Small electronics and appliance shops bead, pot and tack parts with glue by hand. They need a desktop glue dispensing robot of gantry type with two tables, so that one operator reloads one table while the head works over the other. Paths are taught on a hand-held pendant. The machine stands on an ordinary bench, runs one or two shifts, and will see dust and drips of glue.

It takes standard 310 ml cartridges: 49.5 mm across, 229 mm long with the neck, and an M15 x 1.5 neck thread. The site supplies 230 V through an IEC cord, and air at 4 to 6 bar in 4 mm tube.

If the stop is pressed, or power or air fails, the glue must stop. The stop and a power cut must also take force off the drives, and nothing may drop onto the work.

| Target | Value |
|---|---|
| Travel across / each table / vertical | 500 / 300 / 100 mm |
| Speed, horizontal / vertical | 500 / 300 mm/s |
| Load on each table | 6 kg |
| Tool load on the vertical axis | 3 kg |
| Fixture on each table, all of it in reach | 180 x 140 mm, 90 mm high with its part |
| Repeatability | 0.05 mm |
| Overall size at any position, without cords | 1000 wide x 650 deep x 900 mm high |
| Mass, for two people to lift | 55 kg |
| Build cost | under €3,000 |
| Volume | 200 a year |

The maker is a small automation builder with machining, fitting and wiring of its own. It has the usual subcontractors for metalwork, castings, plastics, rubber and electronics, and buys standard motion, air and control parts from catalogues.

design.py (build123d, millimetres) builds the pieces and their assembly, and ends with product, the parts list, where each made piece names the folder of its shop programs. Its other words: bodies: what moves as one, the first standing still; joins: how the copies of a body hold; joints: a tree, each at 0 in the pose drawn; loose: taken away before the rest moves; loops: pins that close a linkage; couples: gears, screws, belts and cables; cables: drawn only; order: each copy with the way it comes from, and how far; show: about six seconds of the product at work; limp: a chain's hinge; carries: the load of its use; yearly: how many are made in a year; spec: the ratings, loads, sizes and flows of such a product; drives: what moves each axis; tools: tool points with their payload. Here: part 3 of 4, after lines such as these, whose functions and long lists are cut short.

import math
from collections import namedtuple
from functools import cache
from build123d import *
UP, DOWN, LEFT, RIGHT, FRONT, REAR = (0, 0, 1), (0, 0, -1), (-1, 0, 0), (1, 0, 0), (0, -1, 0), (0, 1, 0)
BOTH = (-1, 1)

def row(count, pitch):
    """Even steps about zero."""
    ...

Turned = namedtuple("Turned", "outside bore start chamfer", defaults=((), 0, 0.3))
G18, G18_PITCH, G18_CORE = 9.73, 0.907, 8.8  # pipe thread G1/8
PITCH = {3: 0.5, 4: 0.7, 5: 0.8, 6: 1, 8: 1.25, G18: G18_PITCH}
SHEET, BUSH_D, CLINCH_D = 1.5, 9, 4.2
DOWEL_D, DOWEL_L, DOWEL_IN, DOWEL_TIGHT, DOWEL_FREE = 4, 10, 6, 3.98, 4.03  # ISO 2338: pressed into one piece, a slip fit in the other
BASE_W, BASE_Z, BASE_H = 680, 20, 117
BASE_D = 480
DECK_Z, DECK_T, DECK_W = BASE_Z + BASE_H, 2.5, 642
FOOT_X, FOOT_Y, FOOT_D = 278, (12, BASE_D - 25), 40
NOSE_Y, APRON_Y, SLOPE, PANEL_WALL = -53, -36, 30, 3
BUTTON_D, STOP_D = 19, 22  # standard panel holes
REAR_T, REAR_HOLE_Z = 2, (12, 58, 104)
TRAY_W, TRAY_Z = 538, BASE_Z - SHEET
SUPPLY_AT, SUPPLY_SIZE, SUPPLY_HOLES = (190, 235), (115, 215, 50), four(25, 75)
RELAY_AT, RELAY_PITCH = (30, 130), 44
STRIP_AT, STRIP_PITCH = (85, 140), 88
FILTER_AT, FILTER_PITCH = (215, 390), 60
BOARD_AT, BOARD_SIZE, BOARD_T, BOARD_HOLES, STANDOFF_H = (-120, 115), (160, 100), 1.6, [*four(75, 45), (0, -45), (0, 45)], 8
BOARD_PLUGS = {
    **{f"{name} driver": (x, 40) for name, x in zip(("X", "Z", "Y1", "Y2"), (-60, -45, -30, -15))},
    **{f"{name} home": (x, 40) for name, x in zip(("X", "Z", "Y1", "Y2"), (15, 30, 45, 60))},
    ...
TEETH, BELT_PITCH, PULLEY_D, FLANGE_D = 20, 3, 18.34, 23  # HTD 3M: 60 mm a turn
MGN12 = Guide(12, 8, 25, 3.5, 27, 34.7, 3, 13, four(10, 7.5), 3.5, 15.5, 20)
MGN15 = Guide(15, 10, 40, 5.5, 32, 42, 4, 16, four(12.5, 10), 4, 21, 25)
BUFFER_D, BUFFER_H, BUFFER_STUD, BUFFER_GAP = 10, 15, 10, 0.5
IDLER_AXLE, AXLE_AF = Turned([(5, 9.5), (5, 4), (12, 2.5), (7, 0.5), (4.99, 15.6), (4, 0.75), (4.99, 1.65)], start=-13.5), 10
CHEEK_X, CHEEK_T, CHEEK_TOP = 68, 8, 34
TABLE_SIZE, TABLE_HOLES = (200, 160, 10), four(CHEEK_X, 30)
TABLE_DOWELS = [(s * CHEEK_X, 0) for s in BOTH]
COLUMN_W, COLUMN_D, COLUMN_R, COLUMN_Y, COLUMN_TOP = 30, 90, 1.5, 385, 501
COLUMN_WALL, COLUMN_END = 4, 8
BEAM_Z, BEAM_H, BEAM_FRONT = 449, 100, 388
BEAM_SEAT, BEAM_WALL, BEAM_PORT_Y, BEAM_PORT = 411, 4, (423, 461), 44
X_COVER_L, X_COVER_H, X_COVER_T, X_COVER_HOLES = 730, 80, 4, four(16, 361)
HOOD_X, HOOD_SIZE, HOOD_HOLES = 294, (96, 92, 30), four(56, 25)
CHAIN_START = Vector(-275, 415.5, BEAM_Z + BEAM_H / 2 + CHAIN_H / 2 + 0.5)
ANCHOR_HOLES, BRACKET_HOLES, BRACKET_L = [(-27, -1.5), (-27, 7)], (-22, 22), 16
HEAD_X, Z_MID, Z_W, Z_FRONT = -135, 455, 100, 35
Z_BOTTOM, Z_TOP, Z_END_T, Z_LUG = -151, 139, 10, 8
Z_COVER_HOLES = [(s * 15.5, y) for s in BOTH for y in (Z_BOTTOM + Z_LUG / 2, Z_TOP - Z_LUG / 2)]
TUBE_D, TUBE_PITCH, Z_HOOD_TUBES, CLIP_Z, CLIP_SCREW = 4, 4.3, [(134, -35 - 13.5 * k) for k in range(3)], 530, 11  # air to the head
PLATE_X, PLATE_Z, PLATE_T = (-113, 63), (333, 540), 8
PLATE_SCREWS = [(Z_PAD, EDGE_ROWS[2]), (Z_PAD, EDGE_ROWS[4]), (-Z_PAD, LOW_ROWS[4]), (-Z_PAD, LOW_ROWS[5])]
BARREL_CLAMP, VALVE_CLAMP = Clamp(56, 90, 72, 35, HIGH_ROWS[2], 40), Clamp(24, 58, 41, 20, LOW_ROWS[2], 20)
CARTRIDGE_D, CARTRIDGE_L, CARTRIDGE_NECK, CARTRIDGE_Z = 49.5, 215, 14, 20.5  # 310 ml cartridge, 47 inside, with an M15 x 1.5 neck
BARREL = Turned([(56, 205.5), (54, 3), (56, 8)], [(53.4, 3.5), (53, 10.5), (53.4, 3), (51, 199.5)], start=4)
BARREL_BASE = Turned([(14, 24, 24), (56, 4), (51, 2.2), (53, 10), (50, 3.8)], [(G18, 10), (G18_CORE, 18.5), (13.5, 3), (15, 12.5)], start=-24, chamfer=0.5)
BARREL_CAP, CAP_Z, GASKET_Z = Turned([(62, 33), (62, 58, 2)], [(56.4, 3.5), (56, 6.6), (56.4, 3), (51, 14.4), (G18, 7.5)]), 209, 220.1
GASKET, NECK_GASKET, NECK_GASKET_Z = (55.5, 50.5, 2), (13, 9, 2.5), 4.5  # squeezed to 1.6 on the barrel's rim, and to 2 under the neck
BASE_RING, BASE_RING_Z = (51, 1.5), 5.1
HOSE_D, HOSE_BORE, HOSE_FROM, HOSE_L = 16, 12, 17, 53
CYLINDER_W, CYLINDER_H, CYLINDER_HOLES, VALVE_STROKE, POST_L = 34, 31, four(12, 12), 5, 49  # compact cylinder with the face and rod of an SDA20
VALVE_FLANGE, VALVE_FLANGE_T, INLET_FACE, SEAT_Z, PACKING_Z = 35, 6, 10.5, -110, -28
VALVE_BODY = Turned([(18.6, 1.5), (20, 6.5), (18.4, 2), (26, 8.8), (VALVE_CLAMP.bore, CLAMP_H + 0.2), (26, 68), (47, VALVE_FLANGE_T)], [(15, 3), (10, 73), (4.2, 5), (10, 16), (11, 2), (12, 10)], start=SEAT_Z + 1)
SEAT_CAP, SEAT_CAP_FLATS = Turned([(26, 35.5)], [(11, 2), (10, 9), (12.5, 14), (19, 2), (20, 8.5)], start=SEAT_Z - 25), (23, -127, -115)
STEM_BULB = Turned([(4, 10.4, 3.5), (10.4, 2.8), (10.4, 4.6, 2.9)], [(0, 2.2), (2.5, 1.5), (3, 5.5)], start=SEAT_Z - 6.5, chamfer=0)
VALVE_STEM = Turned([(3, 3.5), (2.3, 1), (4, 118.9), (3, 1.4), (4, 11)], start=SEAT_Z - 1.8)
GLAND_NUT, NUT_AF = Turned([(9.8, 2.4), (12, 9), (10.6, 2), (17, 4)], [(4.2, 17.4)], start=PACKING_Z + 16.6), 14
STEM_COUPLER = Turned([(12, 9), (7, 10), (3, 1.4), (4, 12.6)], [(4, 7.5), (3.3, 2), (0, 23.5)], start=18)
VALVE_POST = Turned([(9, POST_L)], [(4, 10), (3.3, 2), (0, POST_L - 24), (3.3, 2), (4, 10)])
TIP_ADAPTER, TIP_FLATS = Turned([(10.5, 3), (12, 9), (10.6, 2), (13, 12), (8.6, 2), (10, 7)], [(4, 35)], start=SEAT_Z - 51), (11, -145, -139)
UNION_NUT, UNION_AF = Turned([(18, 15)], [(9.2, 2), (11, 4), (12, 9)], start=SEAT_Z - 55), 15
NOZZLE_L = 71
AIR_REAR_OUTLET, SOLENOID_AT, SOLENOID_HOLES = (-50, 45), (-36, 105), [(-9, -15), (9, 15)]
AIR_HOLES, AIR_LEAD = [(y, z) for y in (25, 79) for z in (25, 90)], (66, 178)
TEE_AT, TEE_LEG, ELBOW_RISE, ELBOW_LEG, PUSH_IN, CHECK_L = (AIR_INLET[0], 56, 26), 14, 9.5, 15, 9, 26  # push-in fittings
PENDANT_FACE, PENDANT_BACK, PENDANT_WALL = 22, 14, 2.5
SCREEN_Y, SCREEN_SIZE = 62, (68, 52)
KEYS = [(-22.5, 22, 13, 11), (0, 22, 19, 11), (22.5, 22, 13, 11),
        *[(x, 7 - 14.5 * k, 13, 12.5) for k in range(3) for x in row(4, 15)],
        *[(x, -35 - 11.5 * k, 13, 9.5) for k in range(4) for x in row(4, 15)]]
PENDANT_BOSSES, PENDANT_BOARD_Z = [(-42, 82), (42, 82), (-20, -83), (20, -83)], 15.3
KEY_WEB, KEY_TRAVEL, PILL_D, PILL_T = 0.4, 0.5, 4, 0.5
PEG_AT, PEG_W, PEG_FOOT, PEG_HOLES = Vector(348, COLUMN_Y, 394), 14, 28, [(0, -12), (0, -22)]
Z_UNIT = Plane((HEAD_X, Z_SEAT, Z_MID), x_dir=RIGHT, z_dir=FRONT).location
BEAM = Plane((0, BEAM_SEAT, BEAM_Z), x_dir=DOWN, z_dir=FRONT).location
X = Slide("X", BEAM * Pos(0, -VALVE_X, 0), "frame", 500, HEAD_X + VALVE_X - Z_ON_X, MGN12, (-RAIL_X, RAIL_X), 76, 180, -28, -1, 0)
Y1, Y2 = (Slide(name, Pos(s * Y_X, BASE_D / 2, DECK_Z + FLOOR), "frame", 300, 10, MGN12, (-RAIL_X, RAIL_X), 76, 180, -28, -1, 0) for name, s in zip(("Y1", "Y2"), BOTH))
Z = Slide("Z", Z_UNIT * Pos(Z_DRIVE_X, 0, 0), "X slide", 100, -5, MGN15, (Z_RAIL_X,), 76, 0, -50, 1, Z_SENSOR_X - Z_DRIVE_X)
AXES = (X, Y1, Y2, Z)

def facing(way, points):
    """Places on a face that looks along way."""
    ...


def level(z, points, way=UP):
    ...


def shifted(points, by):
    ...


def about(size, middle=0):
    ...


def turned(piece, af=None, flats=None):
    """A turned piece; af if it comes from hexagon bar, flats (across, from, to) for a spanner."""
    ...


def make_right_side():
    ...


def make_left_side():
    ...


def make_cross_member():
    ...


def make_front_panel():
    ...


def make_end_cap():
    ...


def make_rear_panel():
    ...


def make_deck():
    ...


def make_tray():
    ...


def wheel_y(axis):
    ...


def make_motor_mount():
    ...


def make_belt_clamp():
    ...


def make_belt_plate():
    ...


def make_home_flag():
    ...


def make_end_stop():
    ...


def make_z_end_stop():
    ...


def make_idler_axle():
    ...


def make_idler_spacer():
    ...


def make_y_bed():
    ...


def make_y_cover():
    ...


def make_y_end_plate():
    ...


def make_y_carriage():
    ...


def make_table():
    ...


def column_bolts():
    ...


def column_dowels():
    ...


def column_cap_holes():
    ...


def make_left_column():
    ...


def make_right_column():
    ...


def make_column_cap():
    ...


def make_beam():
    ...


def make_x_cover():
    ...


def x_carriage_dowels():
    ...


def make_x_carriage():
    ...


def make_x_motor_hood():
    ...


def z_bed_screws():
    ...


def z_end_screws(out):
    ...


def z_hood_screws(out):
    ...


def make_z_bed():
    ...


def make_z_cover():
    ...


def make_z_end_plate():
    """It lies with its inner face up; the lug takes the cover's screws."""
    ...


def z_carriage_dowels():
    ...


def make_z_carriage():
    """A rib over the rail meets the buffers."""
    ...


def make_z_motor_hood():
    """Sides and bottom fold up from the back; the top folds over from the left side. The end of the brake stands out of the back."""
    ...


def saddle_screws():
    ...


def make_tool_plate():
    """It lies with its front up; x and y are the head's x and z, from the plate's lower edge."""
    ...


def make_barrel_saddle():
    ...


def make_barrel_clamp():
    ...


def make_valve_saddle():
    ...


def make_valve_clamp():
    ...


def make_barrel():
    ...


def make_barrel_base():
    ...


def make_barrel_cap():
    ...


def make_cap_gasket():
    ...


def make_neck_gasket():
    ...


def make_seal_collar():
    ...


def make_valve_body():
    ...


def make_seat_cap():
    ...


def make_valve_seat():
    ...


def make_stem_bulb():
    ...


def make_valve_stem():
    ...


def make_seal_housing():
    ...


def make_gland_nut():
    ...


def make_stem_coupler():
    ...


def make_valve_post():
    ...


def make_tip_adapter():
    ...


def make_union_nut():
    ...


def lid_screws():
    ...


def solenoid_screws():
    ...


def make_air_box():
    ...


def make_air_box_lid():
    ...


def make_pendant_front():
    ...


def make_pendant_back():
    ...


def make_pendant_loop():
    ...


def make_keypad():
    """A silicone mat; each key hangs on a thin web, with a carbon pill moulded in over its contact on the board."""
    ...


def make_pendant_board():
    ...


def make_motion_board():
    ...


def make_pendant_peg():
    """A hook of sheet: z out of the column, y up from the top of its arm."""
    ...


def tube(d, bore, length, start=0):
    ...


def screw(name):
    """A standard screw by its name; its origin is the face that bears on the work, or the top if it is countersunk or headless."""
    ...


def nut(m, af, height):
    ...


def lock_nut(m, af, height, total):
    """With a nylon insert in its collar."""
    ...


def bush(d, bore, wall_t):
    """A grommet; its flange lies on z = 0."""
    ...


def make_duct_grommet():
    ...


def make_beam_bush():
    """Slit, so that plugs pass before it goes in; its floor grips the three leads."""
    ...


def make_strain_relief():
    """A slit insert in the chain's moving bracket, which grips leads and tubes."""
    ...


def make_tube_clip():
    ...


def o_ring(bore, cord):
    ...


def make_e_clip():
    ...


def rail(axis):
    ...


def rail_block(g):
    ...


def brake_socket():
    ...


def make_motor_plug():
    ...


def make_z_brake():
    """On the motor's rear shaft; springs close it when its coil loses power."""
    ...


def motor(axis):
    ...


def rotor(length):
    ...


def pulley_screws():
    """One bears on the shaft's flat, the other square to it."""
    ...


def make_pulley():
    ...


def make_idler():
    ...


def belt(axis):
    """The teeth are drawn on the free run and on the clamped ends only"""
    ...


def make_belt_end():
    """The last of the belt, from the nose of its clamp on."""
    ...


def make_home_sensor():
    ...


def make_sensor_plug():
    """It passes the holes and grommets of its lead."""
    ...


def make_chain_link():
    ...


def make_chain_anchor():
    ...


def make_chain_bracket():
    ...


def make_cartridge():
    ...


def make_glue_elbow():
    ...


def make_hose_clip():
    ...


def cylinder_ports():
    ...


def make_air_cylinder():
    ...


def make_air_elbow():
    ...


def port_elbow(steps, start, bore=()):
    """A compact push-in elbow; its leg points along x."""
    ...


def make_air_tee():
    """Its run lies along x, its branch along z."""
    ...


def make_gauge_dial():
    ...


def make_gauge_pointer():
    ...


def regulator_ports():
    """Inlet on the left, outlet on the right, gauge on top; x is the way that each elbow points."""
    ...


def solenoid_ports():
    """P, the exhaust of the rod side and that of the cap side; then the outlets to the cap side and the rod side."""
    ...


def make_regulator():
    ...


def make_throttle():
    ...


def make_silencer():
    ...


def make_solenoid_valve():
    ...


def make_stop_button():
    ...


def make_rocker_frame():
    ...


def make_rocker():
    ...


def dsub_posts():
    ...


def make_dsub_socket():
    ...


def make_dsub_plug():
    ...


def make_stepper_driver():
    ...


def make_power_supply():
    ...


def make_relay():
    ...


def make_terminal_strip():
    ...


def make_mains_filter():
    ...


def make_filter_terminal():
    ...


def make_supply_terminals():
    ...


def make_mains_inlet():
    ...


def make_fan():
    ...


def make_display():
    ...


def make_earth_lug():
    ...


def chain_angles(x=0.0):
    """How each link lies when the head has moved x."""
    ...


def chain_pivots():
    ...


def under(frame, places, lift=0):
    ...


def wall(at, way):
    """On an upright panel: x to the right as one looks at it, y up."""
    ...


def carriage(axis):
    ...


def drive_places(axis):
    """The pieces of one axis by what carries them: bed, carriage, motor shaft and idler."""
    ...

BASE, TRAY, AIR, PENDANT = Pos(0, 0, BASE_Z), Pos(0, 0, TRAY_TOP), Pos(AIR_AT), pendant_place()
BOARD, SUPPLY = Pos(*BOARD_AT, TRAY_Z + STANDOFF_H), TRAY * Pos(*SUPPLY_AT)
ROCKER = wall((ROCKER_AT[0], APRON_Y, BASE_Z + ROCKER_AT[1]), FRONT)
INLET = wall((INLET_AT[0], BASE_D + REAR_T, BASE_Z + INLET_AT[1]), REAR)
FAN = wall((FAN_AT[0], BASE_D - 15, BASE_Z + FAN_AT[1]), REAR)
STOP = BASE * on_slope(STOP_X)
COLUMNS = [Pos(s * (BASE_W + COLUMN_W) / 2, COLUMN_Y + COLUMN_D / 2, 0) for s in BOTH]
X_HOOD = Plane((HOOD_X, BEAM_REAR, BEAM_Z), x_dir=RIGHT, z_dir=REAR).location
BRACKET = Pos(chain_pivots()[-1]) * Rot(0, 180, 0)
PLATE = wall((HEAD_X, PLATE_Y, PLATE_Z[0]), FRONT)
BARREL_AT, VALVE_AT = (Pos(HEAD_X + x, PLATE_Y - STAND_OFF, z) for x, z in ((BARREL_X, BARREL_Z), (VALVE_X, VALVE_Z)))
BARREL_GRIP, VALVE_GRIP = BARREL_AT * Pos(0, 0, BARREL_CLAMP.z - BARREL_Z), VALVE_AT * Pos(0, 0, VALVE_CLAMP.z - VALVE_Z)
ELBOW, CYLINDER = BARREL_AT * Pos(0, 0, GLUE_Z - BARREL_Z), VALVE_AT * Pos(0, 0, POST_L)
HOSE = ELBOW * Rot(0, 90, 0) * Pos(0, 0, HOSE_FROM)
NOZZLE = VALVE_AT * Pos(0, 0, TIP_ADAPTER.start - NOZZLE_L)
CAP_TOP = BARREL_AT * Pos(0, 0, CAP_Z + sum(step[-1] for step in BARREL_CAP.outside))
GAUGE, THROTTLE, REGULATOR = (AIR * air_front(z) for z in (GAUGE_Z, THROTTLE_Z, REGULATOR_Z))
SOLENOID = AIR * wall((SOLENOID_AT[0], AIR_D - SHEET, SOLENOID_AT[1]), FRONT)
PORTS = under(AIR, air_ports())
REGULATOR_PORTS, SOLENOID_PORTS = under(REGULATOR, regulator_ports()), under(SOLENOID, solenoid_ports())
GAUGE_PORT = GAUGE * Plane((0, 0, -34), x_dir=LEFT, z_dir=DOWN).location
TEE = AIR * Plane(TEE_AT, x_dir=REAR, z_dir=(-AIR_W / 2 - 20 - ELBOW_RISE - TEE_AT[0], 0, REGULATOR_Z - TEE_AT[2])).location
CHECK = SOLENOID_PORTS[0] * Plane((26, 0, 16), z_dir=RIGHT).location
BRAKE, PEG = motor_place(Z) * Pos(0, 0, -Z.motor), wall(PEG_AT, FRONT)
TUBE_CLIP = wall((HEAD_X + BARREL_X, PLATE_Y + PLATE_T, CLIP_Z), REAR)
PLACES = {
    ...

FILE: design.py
    "Table screw": [p for axis in (Y1, Y2) for p in under(carriage(axis), level(CHEEK_TOP + TABLE_SIZE[2] - 4.4, TABLE_HOLES))],
    "Column bolt": [p for s in BOTH for p in facing((s, 0, 0), [(s * (BASE_W / 2 + COLUMN_WALL), y, z) for y, z in column_bolts()])],
    "Column cap": [at * Pos(0, 0, COLUMN_TOP) for at in COLUMNS],
    "Column cap screw": [p for at in COLUMNS for p in under(at, level(COLUMN_TOP + SHEET, column_cap_holes()))],
    "X cover screw": under(BEAM, level(BEAM_SEAT - COLUMN_Y + X_COVER_T, X_COVER_HOLES)),
    "X hood screw": under(X_HOOD, level(SHEET, HOOD_HOLES)),
    "Chain link": [Pos(at) * Rot(0, -angle, 0) for at, angle in zip(chain_pivots(), chain_angles())],
    "Anchor screw": level(BEAM_Z + BEAM_H / 2 + 3, shifted(ANCHOR_HOLES, tuple(CHAIN_START))),
    "Bracket screw": under(BRACKET, facing(LEFT, [(BRACKET_L - 3, y, 0) for y in BRACKET_HOLES])),
    "Hood nut": under(BRACKET, facing(RIGHT, [(BRACKET_L + SHEET, y, 0) for y in BRACKET_HOLES])),
    "Tube clip screw": [TUBE_CLIP * Pos(CLIP_SCREW, 0, 6)],
    "Z bed screw": under(Z_UNIT, z_bed_screws()),
    "Z end plate": [Z_UNIT * wall((0, y, 0), way) for y, way in ((Z_BOTTOM, REAR), (Z_TOP, FRONT))],
    "Z end screw": under(Z_UNIT, z_end_screws(Z_END_T - 3.4)),
    "Z cover screw": under(Z_UNIT, level(Z_FRONT, Z_COVER_HOLES)),
    "Z hood screw": under(Z_UNIT, z_hood_screws(SHEET)),
    "Dowel": [p * Pos(0, 0, -DOWEL_IN) for p in (
        *[p for s in BOTH for p in facing((s, 0, 0), [(s * BASE_W / 2, y, z) for y, z in column_dowels()])],
        *[p for axis in (Y1, Y2) for p in under(carriage(axis), level(CHEEK_TOP, TABLE_DOWELS))],
        *under(carriage(X), x_carriage_dowels()), *under(Z_UNIT * Pos(0, Z.now, 0), z_carriage_dowels()))],
    "Saddle screw": under(PLATE, saddle_screws()),
    "Regulator elbow": REGULATOR_PORTS, "Solenoid elbow": [SOLENOID_PORTS[k] for k in (1, 3, 4)],
    "Key pill": [PENDANT * Pos(x, y, PENDANT_BOARD_Z + BOARD_T + KEY_TRAVEL) for x, y, *_ in KEYS],
    "Tool plate screw": under(PLATE, level(-4.4, shifted(PLATE_SCREWS, (0, -PLATE_Z[0])))),
    "Barrel clamp screw": under(BARREL_GRIP, facing(FRONT, [(x, 5 - BARREL_CLAMP.front, 0) for x in about(BARREL_CLAMP.pitch)])),
    "Valve clamp screw": under(VALVE_GRIP, facing(FRONT, [(x, 5 - VALVE_CLAMP.front, 0) for x in about(VALVE_CLAMP.pitch)])),
    "Hose clip": [HOSE * Pos(0, 0, z) * Rot(0, 0, turned_by) for z, turned_by in ((8, -35), (HOSE_L - 7.5, 180))],
    "Seal housing": [VALVE_AT * Pos(0, 0, PACKING_Z + z) for z in (0, 5, 10.8)],
    "Stem O-ring": [VALVE_AT * Pos(0, 0, PACKING_Z + z + 4) for z in (0, 5, 10.8)],
    "Packing washer": [VALVE_AT * Pos(0, 0, PACKING_Z + z) for z in (10, 15.8)],
    "Valve post": under(VALVE_AT, level(0, CYLINDER_HOLES)),
    "Post screw": under(VALVE_AT, level(-VALVE_FLANGE_T, CYLINDER_HOLES, DOWN)),
    "Cylinder screw": under(CYLINDER, level(CYLINDER_H - 4.5, CYLINDER_HOLES)),
    "Air elbow": under(CYLINDER, cylinder_ports()) + SOLENOID_PORTS[:1],
    "Bulkhead fitting": PORTS[:4], "Bulkhead collet": PORTS[:4],
    "Panel nut": [port * Pos(0, 0, -SHEET - 6) for port in PORTS[:-1]] + PORTS[-1:],
    "Air box screw": under(AIR, facing(LEFT, [(-SHEET, y, z) for y, z in AIR_HOLES])),
    "Pendant screw": under(PENDANT, level(-PENDANT_WALL, PENDANT_BOSSES, DOWN)), "Peg screw": under(PEG, level(SHEET, PEG_HOLES)),
    "Lid nut": [place * Rot(180, 0, 0) for place in under(AIR, lid_screws(), -2 * SHEET)],
    "Lid screw": under(AIR, lid_screws()), "Solenoid screw": under(AIR, solenoid_screws()),
}


def number_drives():
    """Adds the four drives to PLACES; gives their copies by axis and by body."""
    by_axis, by_body = {}, {}
    for axis in AXES:
        for body, pieces in drive_places(axis).items():
            for name, places in pieces.items():
                before = len(PLACES.setdefault(name, []))
                PLACES[name] += places
                by_axis[axis.name, name] = [f"{name}-{before + k + 1}" for k in range(len(places))]
                by_body.setdefault(body, []).extend(by_axis[axis.name, name])
    return by_axis, by_body


OF_AXIS, ON_BODY = number_drives()
DOWELLED = ("Left side-1", "Beam-1", "Right side-1", "Beam-1", "Y carriage-1", "Y carriage-2", "X carriage-1", "Z carriage-1")  # what each pair is pressed into

if __name__ == "__main__":
    cross_member, end_cap, column_cap = make_cross_member(), make_end_cap(), make_column_cap()
    y_bed, y_cover, y_end_plate, y_carriage, table = make_y_bed(), make_y_cover(), make_y_end_plate(), make_y_carriage(), make_table()
    motor_mount, belt_clamp, home_flag, idler, idler_axle, idler_spacer = make_motor_mount(), make_belt_clamp(), make_home_flag(), make_idler(), make_idler_axle(), make_idler_spacer()
    z_end_plate, seal_housing, valve_post = make_z_end_plate(), make_seal_housing(), make_valve_post()
    small_stop, large_stop, belt_end, belt_plate, motor_plug, sensor_plug = make_end_stop(), make_z_end_stop(), make_belt_end(), make_belt_plate(), make_motor_plug(), make_sensor_plug()
    y_rail, small_block, large_block, y_belt, stepper, stepper_rotor = rail(Y1), rail_block(MGN12), rail_block(MGN15), belt(Y1), motor(X), rotor(X.motor)

    pulley, home_sensor, e_clip, chain_link, stepper_driver = make_pulley(), make_home_sensor(), make_e_clip(), make_chain_link(), make_stepper_driver()
    dsub_socket, dsub_plug, hose_clip, air_elbow = make_dsub_socket(), make_dsub_plug(), make_hose_clip(), make_air_elbow()
    washer, inner_ring, outer_ring = tube(9, 4.3, 0.8), tube(7.6, 5, 4), tube(13, 7.7, 4)
    buffer = turned(Turned([(4, BUFFER_STUD), (BUFFER_D, BUFFER_H)], (), -BUFFER_STUD))
    dowel, pill = turned(Turned([(DOWEL_D, DOWEL_L)], chamfer=0.4)), turned(Turned([(PILL_D, PILL_T)], chamfer=0))
    regulator_elbow, solenoid_elbow = port_elbow([(G18, 6), (13, 4), (8, 8)], -6), port_elbow([(5, 4), (9, 4), (8, 8)], -4)
    clinch_nut = turned(Turned([(CLINCH_D, 0.9), (6.3, 1.5)], [(3, 2.4)], -0.9, 0))
    foot = turned(Turned([(FOOT_D, 4), (FOOT_D, 34, 3), (34, 14, 2), (8, 20)], (), 5))
    foot_pad = turned(Turned([(FOOT_D - 4, FOOT_D - 1, 5)]))
    push_button = turned(Turned([(16, 14), (BUTTON_D, 18), (23, 0.8), (23, 20, 1.4)], [(0, 33.7), (16, 0.5)], -32, 0))
    thumb_screw = turned(Turned([(3, 6), (5, 6), (6, 12)], (), -6))
    ferrite = turned(Turned([(11, 3), (17, 22, 2), (22, 2), (21, 1), (22, 22), (21, 1), (22, 2), (22, 17, 2), (11, 3)], [(5, 38)], -19, 0))
    bulkhead = turned(Turned([(12, 13), (17, 4), (12, 7)], [(4, 20), (7, 1), (6, 3)], -13), NUT_AF)
    collet = turned(Turned([(7, 1), (6, 3), (8, 1.5), (13, 2)], [(4, 7.5)], 7))
    assembly = Compound(children=[
        Pos(-BASE_W / 2, 0, BASE_Z) * make_left_side(),  # Left side-1
        Pos(BASE_W / 2, 0, BASE_Z) * make_right_side(),  # Right side-1
        *[place * cross_member for place in PLACES["Cross member"]],  # Cross member
        *[place * screw("ISO7380 M6x20") for place in PLACES["Member bolt"]],  # Member bolt
        BASE * make_front_panel(),  # Front panel-1
        *[place * end_cap for place in PLACES["End cap"]],  # End cap
        *[place * screw("ISO7380 M4x10") for place in PLACES["End cap screw"]],  # End cap screw
        wall((0, BASE_D + REAR_T, BASE_Z), FRONT) * make_rear_panel(),  # Rear panel-1
        *[place * screw("ISO7380 M4x10") for place in PLACES["Rear panel screw"]],  # Rear panel screw
        Pos(0, 0, DECK_Z - DECK_T) * make_deck(),  # Deck-1
        *[place * screw("ISO10642 M3x10") for place in PLACES["Deck screw"]],  # Deck screw
        Pos(0, 0, TRAY_Z) * make_tray(),  # Tray-1
        *[place * screw("ISO7380 M4x8") for place in PLACES["Tray screw"]],  # Tray screw
        *[place * clinch_nut for place in PLACES["Tray nut"]],  # Tray nut
        *[place * foot for place in PLACES["Foot"]],  # Foot
        *[place * foot_pad for place in PLACES["Foot pad"]],  # Foot pad
        *[place * nut(8, 13, 4) for place in PLACES["Foot nut"]],  # Foot nut
        SUPPLY * make_power_supply(),  # Power supply-1
        SUPPLY * make_supply_terminals(),  # Supply terminals-1
        *[place * screw("ISO7380 M4x6") for place in PLACES["Supply screw"]],  # Supply screw
        *[place * stepper_driver for place in PLACES["Stepper driver"]],  # Stepper driver
        TRAY * Pos(*RELAY_AT) * make_relay(),  # Relay-1
        TRAY * Pos(*STRIP_AT) * make_terminal_strip(),  # Terminal strip-1
        TRAY * Pos(*FILTER_AT) * make_mains_filter(),  # Mains filter-1
        *[place * make_filter_terminal() for place in PLACES["Filter terminal"]],  # Filter terminal
        *[place * bush(BUSH_D, 6, DECK_T) for place in PLACES["Cable bush"]],  # Cable bush
        *[place * bush(BUSH_D, 6, COLUMN_WALL) for place in PLACES["Column bush"]],  # Column bush
        *[place * bush(6.6, 5.5, 11) for place in PLACES["Carriage bush"]],  # Carriage bush
        *[place * make_beam_bush() for place in PLACES["Beam bush"]],  # Beam bush
        *[place * make_duct_grommet() for place in PLACES["Duct grommet"]],  # Duct grommet
        *[place * screw("ISO7380 M3x6") for place in PLACES["Unit screw"]],  # Unit screw
        BOARD * make_motion_board(),  # Motion board-1
        *[place * tube(CLINCH_D, 3, STANDOFF_H) for place in PLACES["Standoff"]],  # Standoff
        *[place * screw("ISO7380 M3x6") for place in PLACES["Board screw"]],  # Board screw
        *[place * screw("ISO7380 M4x10") for place in PLACES["Earth screw"]],  # Earth screw
        *[place * tube(8, 4.3, 0.5) for place in PLACES["Earth washer"]],  # Earth washer
        *[place * make_earth_lug() for place in PLACES["Earth lug"]],  # Earth lug
        *[place * nut(4, 7, 3.2) for place in PLACES["Earth nut"]],  # Earth nut
        INLET * make_mains_inlet(),  # Mains inlet-1
        *[place * screw("ISO7380 M3x10") for place in PLACES["Inlet screw"]],  # Inlet screw
        *[place * lock_nut(3, 5.5, 2.4, 4) for place in PLACES["Inlet nut"]],  # Inlet nut
        FAN * make_fan(),  # Fan-1
        *[place * screw("ISO7380 M4x25") for place in PLACES["Fan screw"]],  # Fan screw
        *[place * lock_nut(4, 7, 3.2, 5) for place in PLACES["Fan nut"]],  # Fan nut
        *[place * push_button for place in PLACES["Push button"]],  # Push button
        *[place * nut(BUTTON_D, 22, 3) for place in PLACES["Button nut"]],  # Button nut
        STOP * tube(40, STOP_D + 0.3, 1),  # Stop legend-1
        STOP * Pos(0, 0, 1) * make_stop_button(),  # Emergency stop button-1
        STOP * Pos(0, 0, -PANEL_WALL - 5) * nut(STOP_D, 26, 5),  # Stop nut-1
        ROCKER * make_rocker_frame(),  # Mains switch-1
        ROCKER * make_rocker(),  # Mains switch rocker-1
        *[place * dsub_socket for place in PLACES["D-sub socket"]],  # D-sub socket
        *[place * screw("ISO4762 M3x8") for place in PLACES["Socket screw"]],  # Socket screw
        *[place * dsub_plug for place in PLACES["D-sub plug"]],  # D-sub plug
        *[place * thumb_screw for place in PLACES["Thumb screw"]],  # Thumb screw
        *[place * ferrite for place in PLACES["Ferrite"]],  # Ferrite
        *[place * rail(X) for place in PLACES["X rail"]],  # X rail
        *[place * y_rail for place in PLACES["Y rail"]],  # Y rail
        *[place * rail(Z) for place in PLACES["Z rail"]],  # Z rail
        *[place * screw("ISO4762 M3x8") for place in PLACES["Rail screw"]],  # Rail screw
        *[place * screw("ISO4762 M3x10") for place in PLACES["Z rail screw"]],  # Z rail screw
        *[place * small_block for place in PLACES["Rail block"]],  # Rail block
        *[place * large_block for place in PLACES["Z rail block"]],  # Z rail block
        *[place * screw("ISO4762 M3x8") for place in PLACES["Block screw"]],  # Block screw
        *[place * buffer for place in PLACES["Buffer"]],  # Buffer
        *[place * small_stop for place in PLACES["End stop"]],  # End stop
        *[place * large_stop for place in PLACES["Z end stop"]],  # Z end stop
        *[place * screw("ISO4762 M4x20") for place in PLACES["End stop screw"]],  # End stop screw
        *[place * stepper for place in PLACES["Stepper motor"]],  # Stepper motor
        *[place * stepper_rotor for place in PLACES["Stepper rotor"]],  # Stepper rotor
        *[place * motor(Z) for place in PLACES["Z stepper motor"]],  # Z stepper motor
        *[place * rotor(Z.motor) for place in PLACES["Z stepper rotor"]],  # Z stepper rotor
        BRAKE * make_z_brake(),  # Z brake-1
        BRAKE * brake_socket() * make_motor_plug(),  # Brake plug-1
        *[place * motor_plug for place in PLACES["Motor plug"]],  # Motor plug
        *[place * screw("ISO4762 M4x10") for place in PLACES["Motor screw"]],  # Motor screw
        *[place * motor_mount for place in PLACES["Motor mount"]],  # Motor mount
        *[place * washer for place in PLACES["Mount washer"]],  # Mount washer
        *[place * screw("ISO4762 M4x12") for place in PLACES["Mount screw"]],  # Mount screw
        *[place * pulley for place in PLACES["Pulley"]],  # Pulley
        *[place * screw("ISO4026 M4x5") for place in PLACES["Pulley set screw"]],  # Pulley set screw
        *[place * idler_axle for place in PLACES["Idler axle"]],  # Idler axle
        *[place * lock_nut(5, 8, 4.7, 6.2) for place in PLACES["Axle nut"]],  # Axle nut
        *[place * idler for place in PLACES["Idler"]],  # Idler
        *[place * idler_spacer for place in PLACES["Idler spacer"]],  # Idler spacer
        *[place * inner_ring for place in PLACES["Bearing inner ring"]],  # Bearing inner ring
        *[place * outer_ring for place in PLACES["Bearing outer ring"]],  # Bearing outer ring
        *[place * e_clip for place in PLACES["E-clip"]],  # E-clip
        *[place * belt(X) for place in PLACES["X belt"]],  # X belt
        *[place * y_belt for place in PLACES["Y belt"]],  # Y belt
        *[place * belt(Z) for place in PLACES["Z belt"]],  # Z belt
        *[place * belt_clamp for place in PLACES["Belt clamp"]],  # Belt clamp
        *[place * screw("ISO10642 M3x10") for place in PLACES["Belt clamp screw"]],  # Belt clamp screw
        *[place * belt_end for place in PLACES["Belt end"]],  # Belt end
        *[place * belt_plate for place in PLACES["Belt plate"]],  # Belt plate
        *[place * screw("ISO7380 M4x10") for place in PLACES["Belt plate screw"]],  # Belt plate screw
        *[place * home_sensor for place in PLACES["Home sensor"]],  # Home sensor
        *[place * sensor_plug for place in PLACES["Sensor plug"]],  # Sensor plug
        *[place * screw("ISO4762 M3x8") for place in PLACES["Sensor screw"]],  # Sensor screw
        *[place * home_flag for place in PLACES["Home flag"]],  # Home flag
        *[place * screw("ISO7380 M3x5") for place in PLACES["Flag screw"]],  # Flag screw
        *[place * y_bed for place in PLACES["Y bed"]],  # Y bed
        *[place * screw("ISO10642 M4x16") for place in PLACES["Y bed screw"]],  # Y bed screw
        *[place * y_carriage for place in PLACES["Y carriage"]],  # Y carriage
        *[place * y_cover for place in PLACES["Y cover"]],  # Y cover
        *[place * y_end_plate for place in PLACES["Y end plate"]],  # Y end plate
        *[place * screw("ISO7380 M4x12") for place in PLACES["Y end screw"]],  # Y end screw
        *[place * screw("ISO7380 M3x12") for place in PLACES["Y cover screw"]],  # Y cover screw
        *[place * table for place in PLACES["Table"]],  # Table
        *[place * screw("ISO4762 M4x12") for place in PLACES["Table screw"]],  # Table screw
        COLUMNS[0] * make_left_column(),  # Left column-1
        COLUMNS[1] * make_right_column(),  # Right column-1
        *[place * screw("ISO4762 M6x12") for place in PLACES["Column bolt"]],  # Column bolt
        *[place * dowel for place in PLACES["Dowel"]],  # Dowel
        *[place * column_cap for place in PLACES["Column cap"]],  # Column cap
        *[place * screw("ISO7380 M4x10") for place in PLACES["Column cap screw"]],  # Column cap screw
        BEAM * make_beam(),  # Beam-1
        carriage(X) * make_x_carriage(),  # X carriage-1
        BEAM * Pos(0, 0, BEAM_SEAT - COLUMN_Y) * make_x_cover(),  # X cover-1
        *[place * screw("ISO7380 M4x10") for place in PLACES["X cover screw"]],  # X cover screw
        X_HOOD * make_x_motor_hood(),  # X motor hood-1
        *[place * screw("ISO7380 M4x6") for place in PLACES["X hood screw"]],  # X hood screw
        Pos(CHAIN_START) * make_chain_anchor(),  # Chain anchor-1
        *[place * screw("ISO4762 M3x8") for place in PLACES["Anchor screw"]],  # Anchor screw
        *[place * chain_link for place in PLACES["Chain link"]],  # Chain link
        BRACKET * make_chain_bracket(),  # Chain bracket-1
        BRACKET * make_strain_relief(),  # Strain relief-1
        *[place * screw("ISO7380 M3x6") for place in PLACES["Bracket screw"]],  # Bracket screw
        *[place * clinch_nut for place in PLACES["Hood nut"]],  # Hood nut
        Z_UNIT * make_z_bed(),  # Z bed-1
        *[place * screw("ISO10642 M5x16") for place in PLACES["Z bed screw"]],  # Z bed screw
        Z_UNIT * Pos(0, Z.now, 0) * make_z_carriage(),  # Z carriage-1
        *[place * z_end_plate for place in PLACES["Z end plate"]],  # Z end plate
        *[place * screw("ISO4762 M3x12") for place in PLACES["Z end screw"]],  # Z end screw
        Z_UNIT * make_z_cover(),  # Z cover-1
        *[place * screw("ISO7380 M3x6") for place in PLACES["Z cover screw"]],  # Z cover screw
        Z_UNIT * make_z_motor_hood(),  # Z motor hood-1
        *[place * screw("ISO7380 M3x6") for place in PLACES["Z hood screw"]],  # Z hood screw
        PLATE * make_tool_plate(),  # Tool plate-1
        *[place * screw("ISO4762 M4x10") for place in PLACES["Tool plate screw"]],  # Tool plate screw
        TUBE_CLIP * make_tube_clip(),  # Tube clip-1
        *[place * screw("ISO7380 M3x10") for place in PLACES["Tube clip screw"]],  # Tube clip screw
        BARREL_GRIP * make_barrel_saddle(),  # Barrel saddle-1
        *[place * screw("ISO10642 M4x16") for place in PLACES["Saddle screw"]],  # Saddle screw
        BARREL_GRIP * Rot(0, 0, 180) * make_barrel_clamp(),  # Barrel clamp-1
        *[place * screw("ISO4762 M5x70") for place in PLACES["Barrel clamp screw"]],  # Barrel clamp screw
        BARREL_AT * make_barrel(),  # Barrel-1
        BARREL_AT * make_barrel_base(),  # Barrel base-1
        BARREL_AT * Pos(0, 0, CAP_Z) * make_barrel_cap(),  # Barrel cap-1
        BARREL_AT * Pos(0, 0, GASKET_Z) * make_cap_gasket(),  # Cap gasket-1
        CAP_TOP * turned(Turned([(G18, 7), (17, 7), (12, 4)], [(4, 14), (7, 1), (6, 3)], -7), NUT_AF),  # Cap fitting-1
        CAP_TOP * collet,  # Cap fitting collet-1
        BARREL_AT * Pos(0, 0, CARTRIDGE_Z) * make_cartridge(),  # Cartridge-1
        BARREL_AT * Pos(0, 0, CARTRIDGE_Z + 180) * turned(Turned([(CARTRIDGE_D - 2.4, 25)], [(0, 2), (CARTRIDGE_D - 5, 23)])),  # Cartridge plunger-1
        BARREL_AT * Pos(0, 0, BASE_RING_Z) * o_ring(*BASE_RING),  # Base O-ring-1
        BARREL_AT * Pos(0, 0, NECK_GASKET_Z) * make_neck_gasket(),  # Neck gasket-1
        BARREL_AT * make_seal_collar(),  # Seal collar-1
        ELBOW * make_glue_elbow(),  # Glue elbow-1
        HOSE * tube(HOSE_D, HOSE_BORE, HOSE_L),  # Glue hose-1
        *[place * hose_clip for place in PLACES["Hose clip"]],  # Hose clip
        HOSE * Pos(0, 0, HOSE_L) * turned(Turned([(HOSE_BORE, 19), (19, 5), (14, 4.5), (G18, 5.5)], [(6, 34)], -19), 16),  # Hose barb-1
        VALVE_GRIP * make_valve_saddle(),  # Valve saddle-1
        VALVE_GRIP * Rot(0, 0, 180) * make_valve_clamp(),  # Valve clamp-1
        *[place * screw("ISO4762 M5x55") for place in PLACES["Valve clamp screw"]],  # Valve clamp screw
        VALVE_AT * make_valve_body(),  # Valve body-1
        VALVE_AT * make_valve_seat(),  # Valve seat-1
        VALVE_AT * make_seat_cap(),  # Seat cap-1
        VALVE_AT * make_tip_adapter(),  # Tip adapter-1
        VALVE_AT * Pos(0, 0, SEAT_CAP.start + 1) * o_ring(8.5, 1.5),  # Tip O-ring-1
        VALVE_AT * make_union_nut(),  # Union nut-1
        NOZZLE * turned(Turned([(2.6, 7.5, 30), (7.5, 9, NOZZLE_L - 32), (10.6, 2)], [(1.6, 5.5, 30), (5.5, 7, NOZZLE_L - 30)], 0, 0)),  # Nozzle-1
        VALVE_AT * make_valve_stem(),  # Valve stem-1
        VALVE_AT * make_stem_bulb(),  # Stem bulb-1
        *[place * seal_housing for place in PLACES["Seal housing"]],  # Seal housing
        *[place * o_ring(4, 1.5) for place in PLACES["Stem O-ring"]],  # Stem O-ring
        *[place * washer for place in PLACES["Packing washer"]],  # Packing washer
        VALVE_AT * make_gland_nut(),  # Gland nut-1
        VALVE_AT * make_stem_coupler(),  # Stem coupler-1
        VALVE_AT * Pos(0, 0, STEM_COUPLER.start - 3.2) * nut(4, 7, 3.2),  # Stem lock nut-1
        CYLINDER * Pos(0, 0, -7.7) * nut(4, 7, 3.2),  # Coupler lock nut-1
        *[place * valve_post for place in PLACES["Valve post"]],  # Valve post
        *[place * screw("ISO4762 M4x12") for place in PLACES["Post screw"]],  # Post screw
        CYLINDER * make_air_cylinder(),  # Air cylinder-1
        CYLINDER * turned(Turned([(8, 21.5), (19.9, 4.5)], [(4, 8), (0, 18)], -4.5)),  # Cylinder piston-1
        *[place * screw("ISO4762 M4x35") for place in PLACES["Cylinder screw"]],  # Cylinder screw
        *[place * air_elbow for place in PLACES["Air elbow"]],  # Air elbow
        AIR * make_air_box(),  # Air box-1
        *[place * screw("ISO7380 M4x6") for place in PLACES["Air box screw"]],  # Air box screw
        AIR * make_air_box_lid(),  # Air box lid-1
        *[place * screw("ISO7380 M3x5") for place in PLACES["Lid screw"]],  # Lid screw
        *[place * clinch_nut for place in PLACES["Lid nut"]],  # Lid nut
        GAUGE * turned(Turned([(G18, 12), (42, 22), (48, 3), (48, 41, 4)], [(0, 35), (6, 1), (38, 1), (37, 2.4), (38, 1), (37, 0.6)], -34, 0)),  # Pressure gauge-1
        GAUGE * turned(Turned([(38, 1)], (), 5.4, 0)),  # Gauge glass-1
        GAUGE * make_gauge_dial(),  # Gauge dial-1
        GAUGE * Rot(0, 0, 222) * make_gauge_pointer(),  # Gauge pointer-1
        GAUGE * Pos(0, 0, -SHEET - 5) * tube(49, 42, 5),  # Gauge ring nut-1
        THROTTLE * make_throttle(),  # Throttle-1
        THROTTLE * turned(Turned([(18, 12)], [(6, 8), (0, 4)], 10, 1)),  # Throttle knob-1
        REGULATOR * make_regulator(),  # Regulator-1
        REGULATOR * turned(Turned([(38, 7)], [(30, 7)], 0, 1)),  # Regulator nut-1
        *[place * bulkhead for place in PLACES["Bulkhead fitting"]],  # Bulkhead fitting
        *[place * collet for place in PLACES["Bulkhead collet"]],  # Bulkhead collet
        PORTS[4] * make_silencer(),  # Silencer-1
        PORTS[5] * turned(Turned([(12, 13), (15, 2), (12, 5)], [(0, 14), (9, 6)], -13)),  # Signal socket-1
        *[place * nut(12, 18, 6) for place in PLACES["Panel nut"]],  # Panel nut
        SOLENOID * make_solenoid_valve(),  # Solenoid valve-1
        *[place * screw("ISO7380 M3x6") for place in PLACES["Solenoid screw"]],  # Solenoid screw
        *[place * regulator_elbow for place in PLACES["Regulator elbow"]],  # Regulator elbow
        *[place * solenoid_elbow for place in PLACES["Solenoid elbow"]],  # Solenoid elbow
        GAUGE_PORT * port_elbow([(13, 11), (8, 8)], -7, [(G18, 7), (0, 12)]),  # Gauge elbow-1
        SOLENOID_PORTS[2] * turned(Turned([(5, 4), (9, 3), (7, 5, 4)], (), -4)),  # Port silencer-1
        TEE * make_air_tee(),  # Air tee-1
        CHECK * turned(Turned([(9, CHECK_L)], [(TUBE_D, PUSH_IN), (2.5, CHECK_L - 2 * PUSH_IN), (TUBE_D, PUSH_IN)])),  # Check valve-1
        PEG * make_pendant_peg(),  # Pendant peg-1
        *[place * screw("ISO7380 M4x8") for place in PLACES["Peg screw"]],  # Peg screw
        PENDANT * make_pendant_front(),  # Pendant front-1
        PENDANT * make_pendant_back(),  # Pendant back-1
        PENDANT * make_pendant_loop(),  # Pendant loop-1
        PENDANT * Pos(0, 0, PENDANT_BOARD_Z) * make_pendant_board(),  # Pendant board-1
        PENDANT * Pos(0, 0, PENDANT_BOARD_Z + BOARD_T) * make_keypad(),  # Keypad-1
        *[place * pill for place in PLACES["Key pill"]],  # Key pill
        PENDANT * Pos(0, SCREEN_Y, PENDANT_BOARD_Z + BOARD_T) * make_display(),  # Display-1
        *[place * screw("TAPPING 2.9x9.5") for place in PLACES["Pendant screw"]],  # Pendant screw
    ])


# ======== The product
def every(*names):
    return [f"{name}-{k + 1}" for name in names for k in range(len(PLACES.get(name, [0])))]


def of(axis, *names):
    return [copy for name in names for copy in OF_AXIS[axis.name, name]]


def half(name, k):
    """The copies on the left (0) or right (1)."""
    copies = every(name)
    return copies[k * len(copies) // 2:(k + 1) * len(copies) // 2]


def dowels(copy):
    return [pin for k, pin in enumerate(every("Dowel")) if DOWELLED[k // 2] == copy]


def numbers(vector):
    return [round(v, 4) for v in Vector(vector)]


def spot(place, x=0, y=0, z=0):
    return numbers((place * Pos(x, y, z)).position)


def aim(place, way=UP):
    return numbers((place * Pos(*way)).position - place.position)


def place_of(copy):
    name, k = copy.rsplit("-", 1)
    return PLACES[name][int(k) - 1]


def made(material, finish, *names):
    return {name: {"folder": name.lower().replace(" ", "_"), "material": material, "finish": finish} for name in names}


def standard(name, *pieces):
    return {piece: {"bought": name} for piece in pieces}


def bought(name, material, finish, grams, *threads):
    return {"bought": name, "material": material, "finish": finish, "grams": grams, **({"threads": list(threads)} if threads else {})}


def thread(male, d, z0, z1, pitch=None, at=Pos()):
    return {"male": male, "d": d, "pitch": pitch or PITCH[d], "from": spot(at, z=z0), "to": spot(at, z=z1)}


def tapped(m, z0, z1, points):
    return [thread(False, m, z0, z1, at=Pos(*p)) for p in points]


def step_thread(piece, male, index, pitch=None):
    """The thread on one step of a turned piece."""
    steps = piece.outside if male else piece.bore
    z = piece.start + sum(step[-1] for step in steps[:index])
    return thread(male, steps[index][0], z, z + steps[index][-1], pitch)


THREADS = {
    "Idler axle": [step_thread(IDLER_AXLE, True, 0)],
    "Barrel": [step_thread(BARREL, True, -1, 1.5), step_thread(BARREL, False, 1, 1)],
    "Barrel base": [step_thread(BARREL_BASE, True, -2, 1), step_thread(BARREL_BASE, False, 0), step_thread(BARREL_BASE, False, -1, 1.5)],
    "Barrel cap": [step_thread(BARREL_CAP, False, 1, 1.5), step_thread(BARREL_CAP, False, -1)],
    "Valve body": [step_thread(VALVE_BODY, True, 1, 1), step_thread(VALVE_BODY, False, -1, 1)],
    "Seat cap": [step_thread(SEAT_CAP, False, 1, 1), step_thread(SEAT_CAP, False, -1, 1)],
    "Tip adapter": [step_thread(TIP_ADAPTER, True, 1, 1), step_thread(TIP_ADAPTER, True, -1, 1)],
    "Union nut": [step_thread(UNION_NUT, False, -1, 1)],
    "Gland nut": [step_thread(GLAND_NUT, True, 1, 1)],
    "Valve stem": [step_thread(VALVE_STEM, True, 0), step_thread(VALVE_STEM, True, -1)],
    "Stem bulb": [step_thread(STEM_BULB, False, -1)],
    "Stem coupler": [step_thread(STEM_COUPLER, False, 0), step_thread(STEM_COUPLER, True, -1)],
    "Valve post": [step_thread(VALVE_POST, False, 0), step_thread(VALVE_POST, False, -1)],
}

SILVER, WHITE, BLACK, BLUE = "#dcdddf anodised aluminium", "#e4e4e0 paint", "#1c1c1d anodised aluminium", "#1f47a8 plastic"
STEPPER, Z_STEPPER = "NEMA 23 stepper motor 57 x 76, 2 N m, 3 A", "NEMA 23 stepper motor 57 x 76, 2 N m, 3 A, with power-off brake 2 N m, 24 V 5 W"
GAUGE_NAME, CYLINDER_NAME = "panel pressure gauge 40 mm, 0 to 10 bar", "compact air cylinder, bore 20 mm, stroke 7 mm, double acting"
PIECES = {
    **made("aluminium 6063-T6", SILVER, "Left side", "Right side", "Front panel", "Left column", "Right column", "Beam", "X cover", "X carriage",
           "Y bed", "Y cover", "Y carriage", "Z bed", "Z cover", "Z carriage"),
    **made("aluminium 6061-T6", "aluminium", "Cross member", "Motor mount", "Belt clamp", "End stop", "Z end stop", "Y end plate", "Table", "Z end plate",
           "Valve saddle", "Valve clamp", "Valve body", "Seat cap", "Valve post"),
    **made("aluminium 6061-T6", BLACK, "Tool plate", "Barrel saddle", "Barrel clamp", "Barrel", "Barrel base", "Barrel cap"),
    **made("aluminium 5052-H32", "aluminium", "End cap", "Column cap", "Rear panel"),
    **made("stainless steel 430", "#e2e4ee polished stainless steel", "Deck"),
    **made("stainless steel 430", "stainless steel", "Belt plate"),
    **made("galvanised steel DX51D", "zinc steel", "Tray", "Home flag"),
    **made("steel DC01", WHITE, "X motor hood", "Z motor hood", "Air box", "Air box lid"),
    **made("stainless steel 303", "stainless steel", "Valve stem", "Stem bulb", "Stem coupler"),
    **made("steel C45", "blackened steel", "Idler axle"),
    **made("stainless steel 304", "stainless steel", "Pendant peg"),
    **made("brass C360", "brass", "Gland nut", "Idler spacer"),
    **made("brass C360", "nickel", "Tip adapter", "Union nut"),
    **made("PTFE", "white plastic", "Valve seat", "Seal housing", "Seal collar"),
    **made("rubber NBR", "black rubber", "Cap gasket", "Neck gasket"),
    **made("PA12", "#2b2b2d plastic", "Pendant front", "Pendant back"),
    **made("PA12", "#e8701c plastic", "Pendant loop"),
    **made("silicone", "#d5dde0 rubber", "Keypad"),
    **made("FR4", "green plastic", "Motion board", "Pendant board"),
    **standard("ISO4762 M3x8", "Rail screw", "Block screw", "Sensor screw", "Anchor screw", "Socket screw"),
    **standard("ISO4762 M3x10", "Z rail screw"),
    **standard("ISO4762 M3x12", "Z end screw"),
    **standard("ISO4762 M4x20", "End stop screw"),
    **standard("ISO4762 M4x10", "Motor screw", "Tool plate screw"),
    **standard("ISO4762 M4x12", "Mount screw", "Table screw", "Post screw"),
    **standard("ISO4762 M4x35", "Cylinder screw"),
    **standard("ISO4762 M5x55", "Valve clamp screw"),
    **standard("ISO4762 M5x70", "Barrel clamp screw"),
    **standard("ISO4762 M6x12", "Column bolt"),
    **standard("ISO7380 M3x5", "Flag screw", "Lid screw"),
    **standard("ISO7380 M3x6", "Unit screw", "Board screw", "Bracket screw", "Z cover screw", "Z hood screw", "Solenoid screw"),
    **standard("ISO7380 M3x10", "Inlet screw", "Tube clip screw"),
    **standard("ISO7380 M3x12", "Y cover screw"),
    **standard("ISO7380 M4x6", "Supply screw", "X hood screw", "Air box screw"),
    **standard("ISO7380 M4x10", "End cap screw", "Rear panel screw", "Earth screw", "Column cap screw", "X cover screw", "Belt plate screw"),
    **standard("ISO7380 M4x8", "Tray screw", "Peg screw"),
    **standard("ISO7380 M4x12", "Y end screw"),
    **standard("ISO7380 M4x25", "Fan screw"),
    **standard("ISO7380 M6x20", "Member bolt"),
    **standard("ISO10642 M3x10", "Deck screw", "Belt clamp screw"),
    **standard("ISO10642 M4x16", "Y bed screw", "Saddle screw"),
    **standard("ISO10642 M5x16", "Z bed screw"),
    **standard("ISO4026 M4x5", "Pulley set screw"),
    **standard("TAPPING 2.9x9.5", "Pendant screw"),
    **standard("ISO10511 M3", "Inlet nut"),
    **standard("ISO10511 M4", "Fan nut"),
    **standard("ISO7040 M5", "Axle nut"),
    **standard("CLINCH M3", "Tray nut", "Hood nut", "Lid nut"),
    **standard("ISO4032 M4", "Earth nut", "Stem lock nut", "Coupler lock nut"),
    **standard("ISO4035 M8", "Foot nut"),
    **standard("ISO4035 M12x1", "Panel nut"),
    **standard("ISO7089 M4", "Mount washer", "Packing washer"),
    **standard("DIN6799 4", "E-clip"),
    **standard("STANDOFF M3x8", "Standoff"),
    **standard("BEARING 695", "Bearing inner ring", "Bearing outer ring"),
    **standard("ISO2338 4x10", "Dowel"),
    **standard("ORING 51x1.5", "Base O-ring"),
    **standard("ORING 4x1.5", "Stem O-ring"),
    **standard("ORING 8.5x1.5", "Tip O-ring"),
    "X rail": bought("MGN12 profile rail, 615 long", "steel", "steel", 400),
    "Y rail": bought("MGN12 profile rail, 415 long", "steel", "steel", 270),
    "Z rail": bought("MGN15 profile rail, 215 long", "steel", "steel", 228),
    "Rail block": bought("MGN12C profile rail block", "steel", "steel", 34, *tapped(3, MGN12.top, MGN12.top - MGN12.tapped, MGN12.holes)),
    "Z rail block": bought("MGN15C profile rail block", "steel", "steel", 59, *tapped(3, MGN15.top, MGN15.top - MGN15.tapped, MGN15.holes)),
    "Stepper motor": bought(STEPPER, "steel", "black paint", 780),
    "Stepper rotor": bought(STEPPER, "steel", "steel", 300),
    "Z stepper motor": bought(Z_STEPPER, "steel", "black paint", 780),
    "Z stepper rotor": bought(Z_STEPPER, "steel", "steel", 300),
    "Pulley": bought("timing pulley HTD 3M, 20 teeth, 15 wide, bore 8", "aluminium", "aluminium", 14, *[thread(False, 4, 0, -5, at=at) for at in pulley_screws()]),
    **{f"{axis.name[0]} belt": bought(f"toothed belt HTD 3M, 15 wide, {4 * wheel_y(axis) + TEETH * BELT_PITCH:.0f} between its clamped ends", "rubber", "black rubber", round(0.16 * wheel_y(axis))) for axis in (X, Y1, Z)},
    "Belt end": bought("clamped end of the toothed belt HTD 3M, 15 wide", "rubber", "black rubber", 1),
    "Idler": bought("toothed idler HTD 3M, 20 teeth, 15 wide, bore 13", "aluminium", "aluminium", 7),
    "Z brake": bought(Z_STEPPER, "steel", "black paint", 330),
    "Motor plug": bought("keyed motor plug, 4 poles, 5 A", "PA6", "white plastic", 2),
    "Brake plug": bought("keyed plug, 2 poles, 5 A", "PA6", "white plastic", 1.5),
    "Sensor plug": bought("keyed plug, 3 poles, 1 A", "PA6", "white plastic", 0.2),
    "Buffer": bought("polyurethane buffer 10 x 15, 95 Shore A, steel stud M4", "TPU", "black rubber", 3, thread(True, 4, 0, -BUFFER_STUD)),
    "Home sensor": bought("slotted photo sensor with socket, home switch, 5 to 24 V", "PBT", "black plastic", 3),
    "Chain link": bought("cable chain link 14 x 26, pitch 17, R38", "PA6", "#262626 plastic", 2.2),
    "Chain anchor": bought("cable chain end bracket with pins", "PA6", "#262626 plastic", 4),
    "Chain bracket": bought("cable chain flange bracket with eyes", "PA6", "#262626 plastic", 4),
    "Foot": bought("levelling foot 40, M8", "steel", "chrome", 45, thread(True, 8, 34, 14)),
    "Foot pad": bought("levelling foot 40, M8", "rubber", "black rubber", 7),
    "Power supply": bought("power supply NES-350-24, 230 V to 24 V, 14.6 A", "aluminium", "aluminium", 1045, *tapped(4, 0, 6, SUPPLY_HOLES)),
    "Supply terminals": bought("power supply NES-350-24, 230 V to 24 V, 14.6 A", "PBT", "black plastic", 25),
    "Stepper driver": bought("microstepping driver DM542, 20 to 50 V, 4.2 A", "aluminium", "black paint", 230),
    "Relay": bought("flanged power relay, coil 24 V, contact 30 A with tungsten pre-contact", "PBT", "black plastic", 45),
    "Terminal strip": bought("barrier terminal strip, 6 ways bridged in two threes, 25 A", "PBT", "black plastic", 55),
    "Mains filter": bought("mains filter 250 V 6 A", "steel", "nickel", 90),
    "Filter terminal": bought("mains filter 250 V 6 A", "PBT", "black plastic", 3),
    "Mains inlet": bought("mains inlet IEC C14 with fuse 5 A, 250 V", "PA6", "black plastic", 20),
    "Cable bush": bought("push-in grommet for a 9 mm hole, bore 6", "rubber", "black rubber", 0.3),
    "Column bush": bought("push-in grommet for a 9 mm hole in a 4 mm wall, bore 6", "rubber", "black rubber", 0.4),
    "Carriage bush": bought("cable sleeve for a 6.6 mm hole, bore 5.5", "rubber", "black rubber", 0.4),
    "Beam bush": bought("slit strain relief grommet for a 16 mm hole, three leads", "rubber", "black rubber", 1),
    "Strain relief": bought("slit strain relief grommet 27 x 15, six ways", "rubber", "black rubber", 2),
    "Duct grommet": bought("edge protecting strip for a 46 x 18 slot", "rubber", "black rubber", 0.6),
    "Tube clip": bought("tube clip for three 4 mm tubes", "PA6", "black plastic", 1),
    "Earth washer": bought("serrated lock washer DIN 6798 A 4.3", "steel", "zinc steel", 0.2),
    "Earth lug": bought("ring terminal M4", "copper", "tin", 1),
    "Fan": bought("fan 60 x 15, 24 V 2 W", "PBT", "black plastic", 40),
    "Push button": bought("metal push button switch 19 mm, 24 V 2 A", "stainless steel", "stainless steel", 22, thread(True, BUTTON_D, 0, -18, 1)),
    "Button nut": bought("panel nut M19 x 1", "brass", "nickel", 3, thread(False, BUTTON_D, 0, 3, 1)),

    "Emergency stop button": bought("latching emergency stop switch 22 mm, 2 NC, 24 V 6 A", "PA6", "#cf1820 plastic", 40, thread(True, STOP_D, 0, -14, 1)),
    "Stop nut": bought("panel nut M22 x 1", "PA6", "black plastic", 2, thread(False, STOP_D, 0, 5, 1)),
    "Stop legend": bought("legend disc 40 x 22", "ABS", "#f2c012 plastic", 1),
    "Mains switch": bought("rocker switch KCD4, 2 poles, 250 V 16 A", "PA6", "black plastic", 12),
    "Mains switch rocker": bought("rocker switch KCD4, 2 poles, 250 V 16 A", "PC", "#d8141a plastic", 2),
    "D-sub socket": bought("D-sub 9 socket with jack posts", "steel", "nickel", 8, *tapped(3, 0, 10, dsub_posts())),
    "D-sub plug": bought("moulded D-sub 9 plug of the pendant cable", "PVC", "#1c2f73 plastic", 16),
    "Thumb screw": bought("D-sub thumb screw M3", "steel", "#1c2f73 plastic", 2, thread(True, 3, 0, -6)),
    "Ferrite": bought("moulded ferrite sleeve of the pendant cable", "PVC", "black plastic", 30),
    "Cartridge": bought("glue cartridge 310 ml, filled", "HDPE", "white plastic", 360, thread(True, 15, 0, 2 - CARTRIDGE_NECK, 1.5)),
    "Cartridge plunger": bought("glue cartridge 310 ml, filled", "HDPE", "white plastic", 7),
    "Cap fitting": bought("push-in fitting G1/8 with captive O-ring, tube 4", "brass", "nickel", 9, thread(True, G18, 0, -7)),
    "Cap fitting collet": bought("push-in fitting G1/8 with captive O-ring, tube 4", "acetal", BLUE, 0.5),
    "Glue elbow": bought("elbow G1/8 with hose barb 12", "brass", "#cfc6a4 nickel", 45, thread(True, G18, 15, 28)),
    "Hose barb": bought("hose barb 12, G1/8 with captive O-ring", "brass", "brass", 22, thread(True, G18, 9.5, 15)),
    "Glue hose": bought("pressure hose 16 x 12", "LDPE", "#b9bcc2 plastic", 4),
    "Hose clip": bought("worm drive hose clip 16", "stainless steel", "#2f6fd0 paint", 9),
    "Nozzle": bought("tapered dispensing nozzle, bore 1.6", "HDPE", "#d9ebec plastic", 1.5),
    "Air cylinder": bought(CYLINDER_NAME, "aluminium", "aluminium", 70, *[thread(False, 5, 0, -5, at=at) for at in cylinder_ports()]),
    "Cylinder piston": bought(CYLINDER_NAME, "stainless steel", "chrome", 14, thread(False, 4, -4.5, 3.5)),
    "Air elbow": bought("swivel push-in elbow M5, tube 4", "PBT", "black plastic", 5, thread(True, 5, 0, -4)),
    "Solenoid elbow": bought("compact push-in elbow M5, tube 4", "PBT", "black plastic", 3, thread(True, 5, 0, -4)),
    "Regulator elbow": bought("compact push-in elbow G1/8 with captive O-ring, tube 4", "PBT", "black plastic", 7, thread(True, G18, 0, -6)),
    "Gauge elbow": bought("female push-in elbow G1/8 with captive seal, tube 4", "PBT", "black plastic", 9, thread(False, G18, 0, -7)),
    "Port silencer": bought("sintered silencer M5", "brass", "brass", 2, thread(True, 5, 0, -4)),
    "Air tee": bought("push-in union tee, tube 4", "PBT", "black plastic", 4),
    "Check valve": bought("push-in check valve, tube 4", "PBT", "black plastic", 3),
    "Key pill": bought("conductive carbon pill 4 x 0.5", "silicone", "black rubber", 0.01),
    "Pressure gauge": bought(GAUGE_NAME, "steel", "chrome", 55, thread(True, 42, 0, -22, 1.5), thread(True, G18, -25, -34)),
    "Gauge dial": bought(GAUGE_NAME, "aluminium", "#dcebf2 paint", 2),
    "Gauge glass": bought(GAUGE_NAME, "acrylic", "clear", 1),
    "Gauge pointer": bought(GAUGE_NAME, "aluminium", "black paint", 0.2),
    "Gauge ring nut": bought("ring nut M42 x 1.5", "PA6", "black plastic", 3, thread(False, 42, 0, 5, 1.5)),
    "Throttle": bought("panel needle throttle M12, tube 4", "brass", "nickel", 60, thread(True, 12, -SHEET, 8, 1)),
    "Throttle knob": bought("push-on knob 18 for a 6 mm knurled stem", "aluminium", "stainless steel", 7),
    "Regulator": bought("air regulator AR2000 with back flow, G1/8, 0.5 to 7 bar", "aluminium", "black plastic", 170, thread(True, 30, -SHEET, 10, 1.5),
                        *[thread(False, G18, 0, -7, at=at) for at in regulator_ports()]),
    "Regulator nut": bought("ring nut M30 x 1.5", "acetal", "black plastic", 4, thread(False, 30, 0, 7, 1.5)),
    "Bulkhead fitting": bought("push-in bulkhead union M12, tube 4", "brass", "brass", 16, thread(True, 12, 0, -13, 1)),
    "Bulkhead collet": bought("push-in bulkhead union M12, tube 4", "acetal", BLUE, 0.5),
    "Silencer": bought("bulkhead exhaust silencer M12", "HDPE", "#1665c4 plastic", 5, thread(True, 12, 0, -12, 1)),
    "Signal socket": bought("panel socket GX12, 2 pins, 24 V", "zinc", "nickel", 7, thread(True, 12, 0, -13, 1)),
    "Solenoid valve": bought("5/2 solenoid valve 4V110-M5, 24 V 2.5 W", "aluminium", "aluminium", 120, *tapped(3, 0, 5.5, SOLENOID_HOLES), *[thread(False, 5, 0, -5, at=at) for at in solenoid_ports()]),
    "Display": bought("TFT display 3.2 inch, SPI, 3.3 V", "glass", "#141a17 plastic", 25),
}
for name, threads in THREADS.items():
    PIECES[name]["threads"] = threads
for name in ("End cap screw", "Y end screw", "Y cover screw", "Table screw", "Deck screw", "X cover screw", "Z cover screw", "Valve clamp screw", "Post screw", "Lid screw"):
    PIECES[name].update(material="stainless steel", finish="stainless steel")


# ---- Cables
def way_through(d, corners, body="frame"):
    """Points along straight runs whose corners are rounded to more than three diameters."""
    corners = [Vector(c) for c in corners]
    runs = [(b - a).normalized() for a, b in zip(corners, corners[1:])]
    points = [(corners[0], runs[0])]
    for corner, a, b in zip(corners[1:], runs, runs[1:]):
        reach = 3.3 * d * math.tan(math.radians(a.get_angle(b)) / 2)
        points += [(corner - a * reach, a), (corner + b * reach, b)] if reach > 1 else [(corner, (a + b).normalized())]
    return [[body, numbers(at), numbers(run)] for at, run in [*points, (corners[-1], runs[-1])]]


def cable(d, colour, *corners):
    return {"d": d, "finish": f"{colour} plastic", "through": way_through(d, corners)}


def twin(*corners):
    """A red and a black core side by side."""
    return [cable(1.4, colour, *[Vector(c) + Vector(1.25, 0.8, 0) * s for c in corners]) for s, colour in zip(BOTH, ("red", "black"))]


def over(point, z):
    return [*tuple(point)[:2], z]


def jumper(d, colour, a, b, z, *via):
    """Up from one terminal, across at height z, and down to the other."""
    return cable(d, colour, a, *[over(p, z) for p in (a, *via, b)], b)


def plug(name):
    return spot(BOARD, *BOARD_PLUGS[name], BOARD_T)


def driver_plug(axis, y):
    return spot(PLACES["Stepper driver"][("X", "Z", "Y1", "Y2").index(axis.name)], 32, y, 24)


def supply_terminal(k):
    """0 to 2 plus, 3 to 5 minus, 6 earth, 7 neutral, 8 live."""
    return spot(SUPPLY, row(9, 9.5)[k], 9 - SUPPLY_SIZE[1] / 2, 16)


def strip_terminal(k, side):
    """0 to 2 plus, 3 to 5 minus."""
    return spot(TRAY * Pos(*STRIP_AT), 6 * side, row(6, 12)[k], 12)
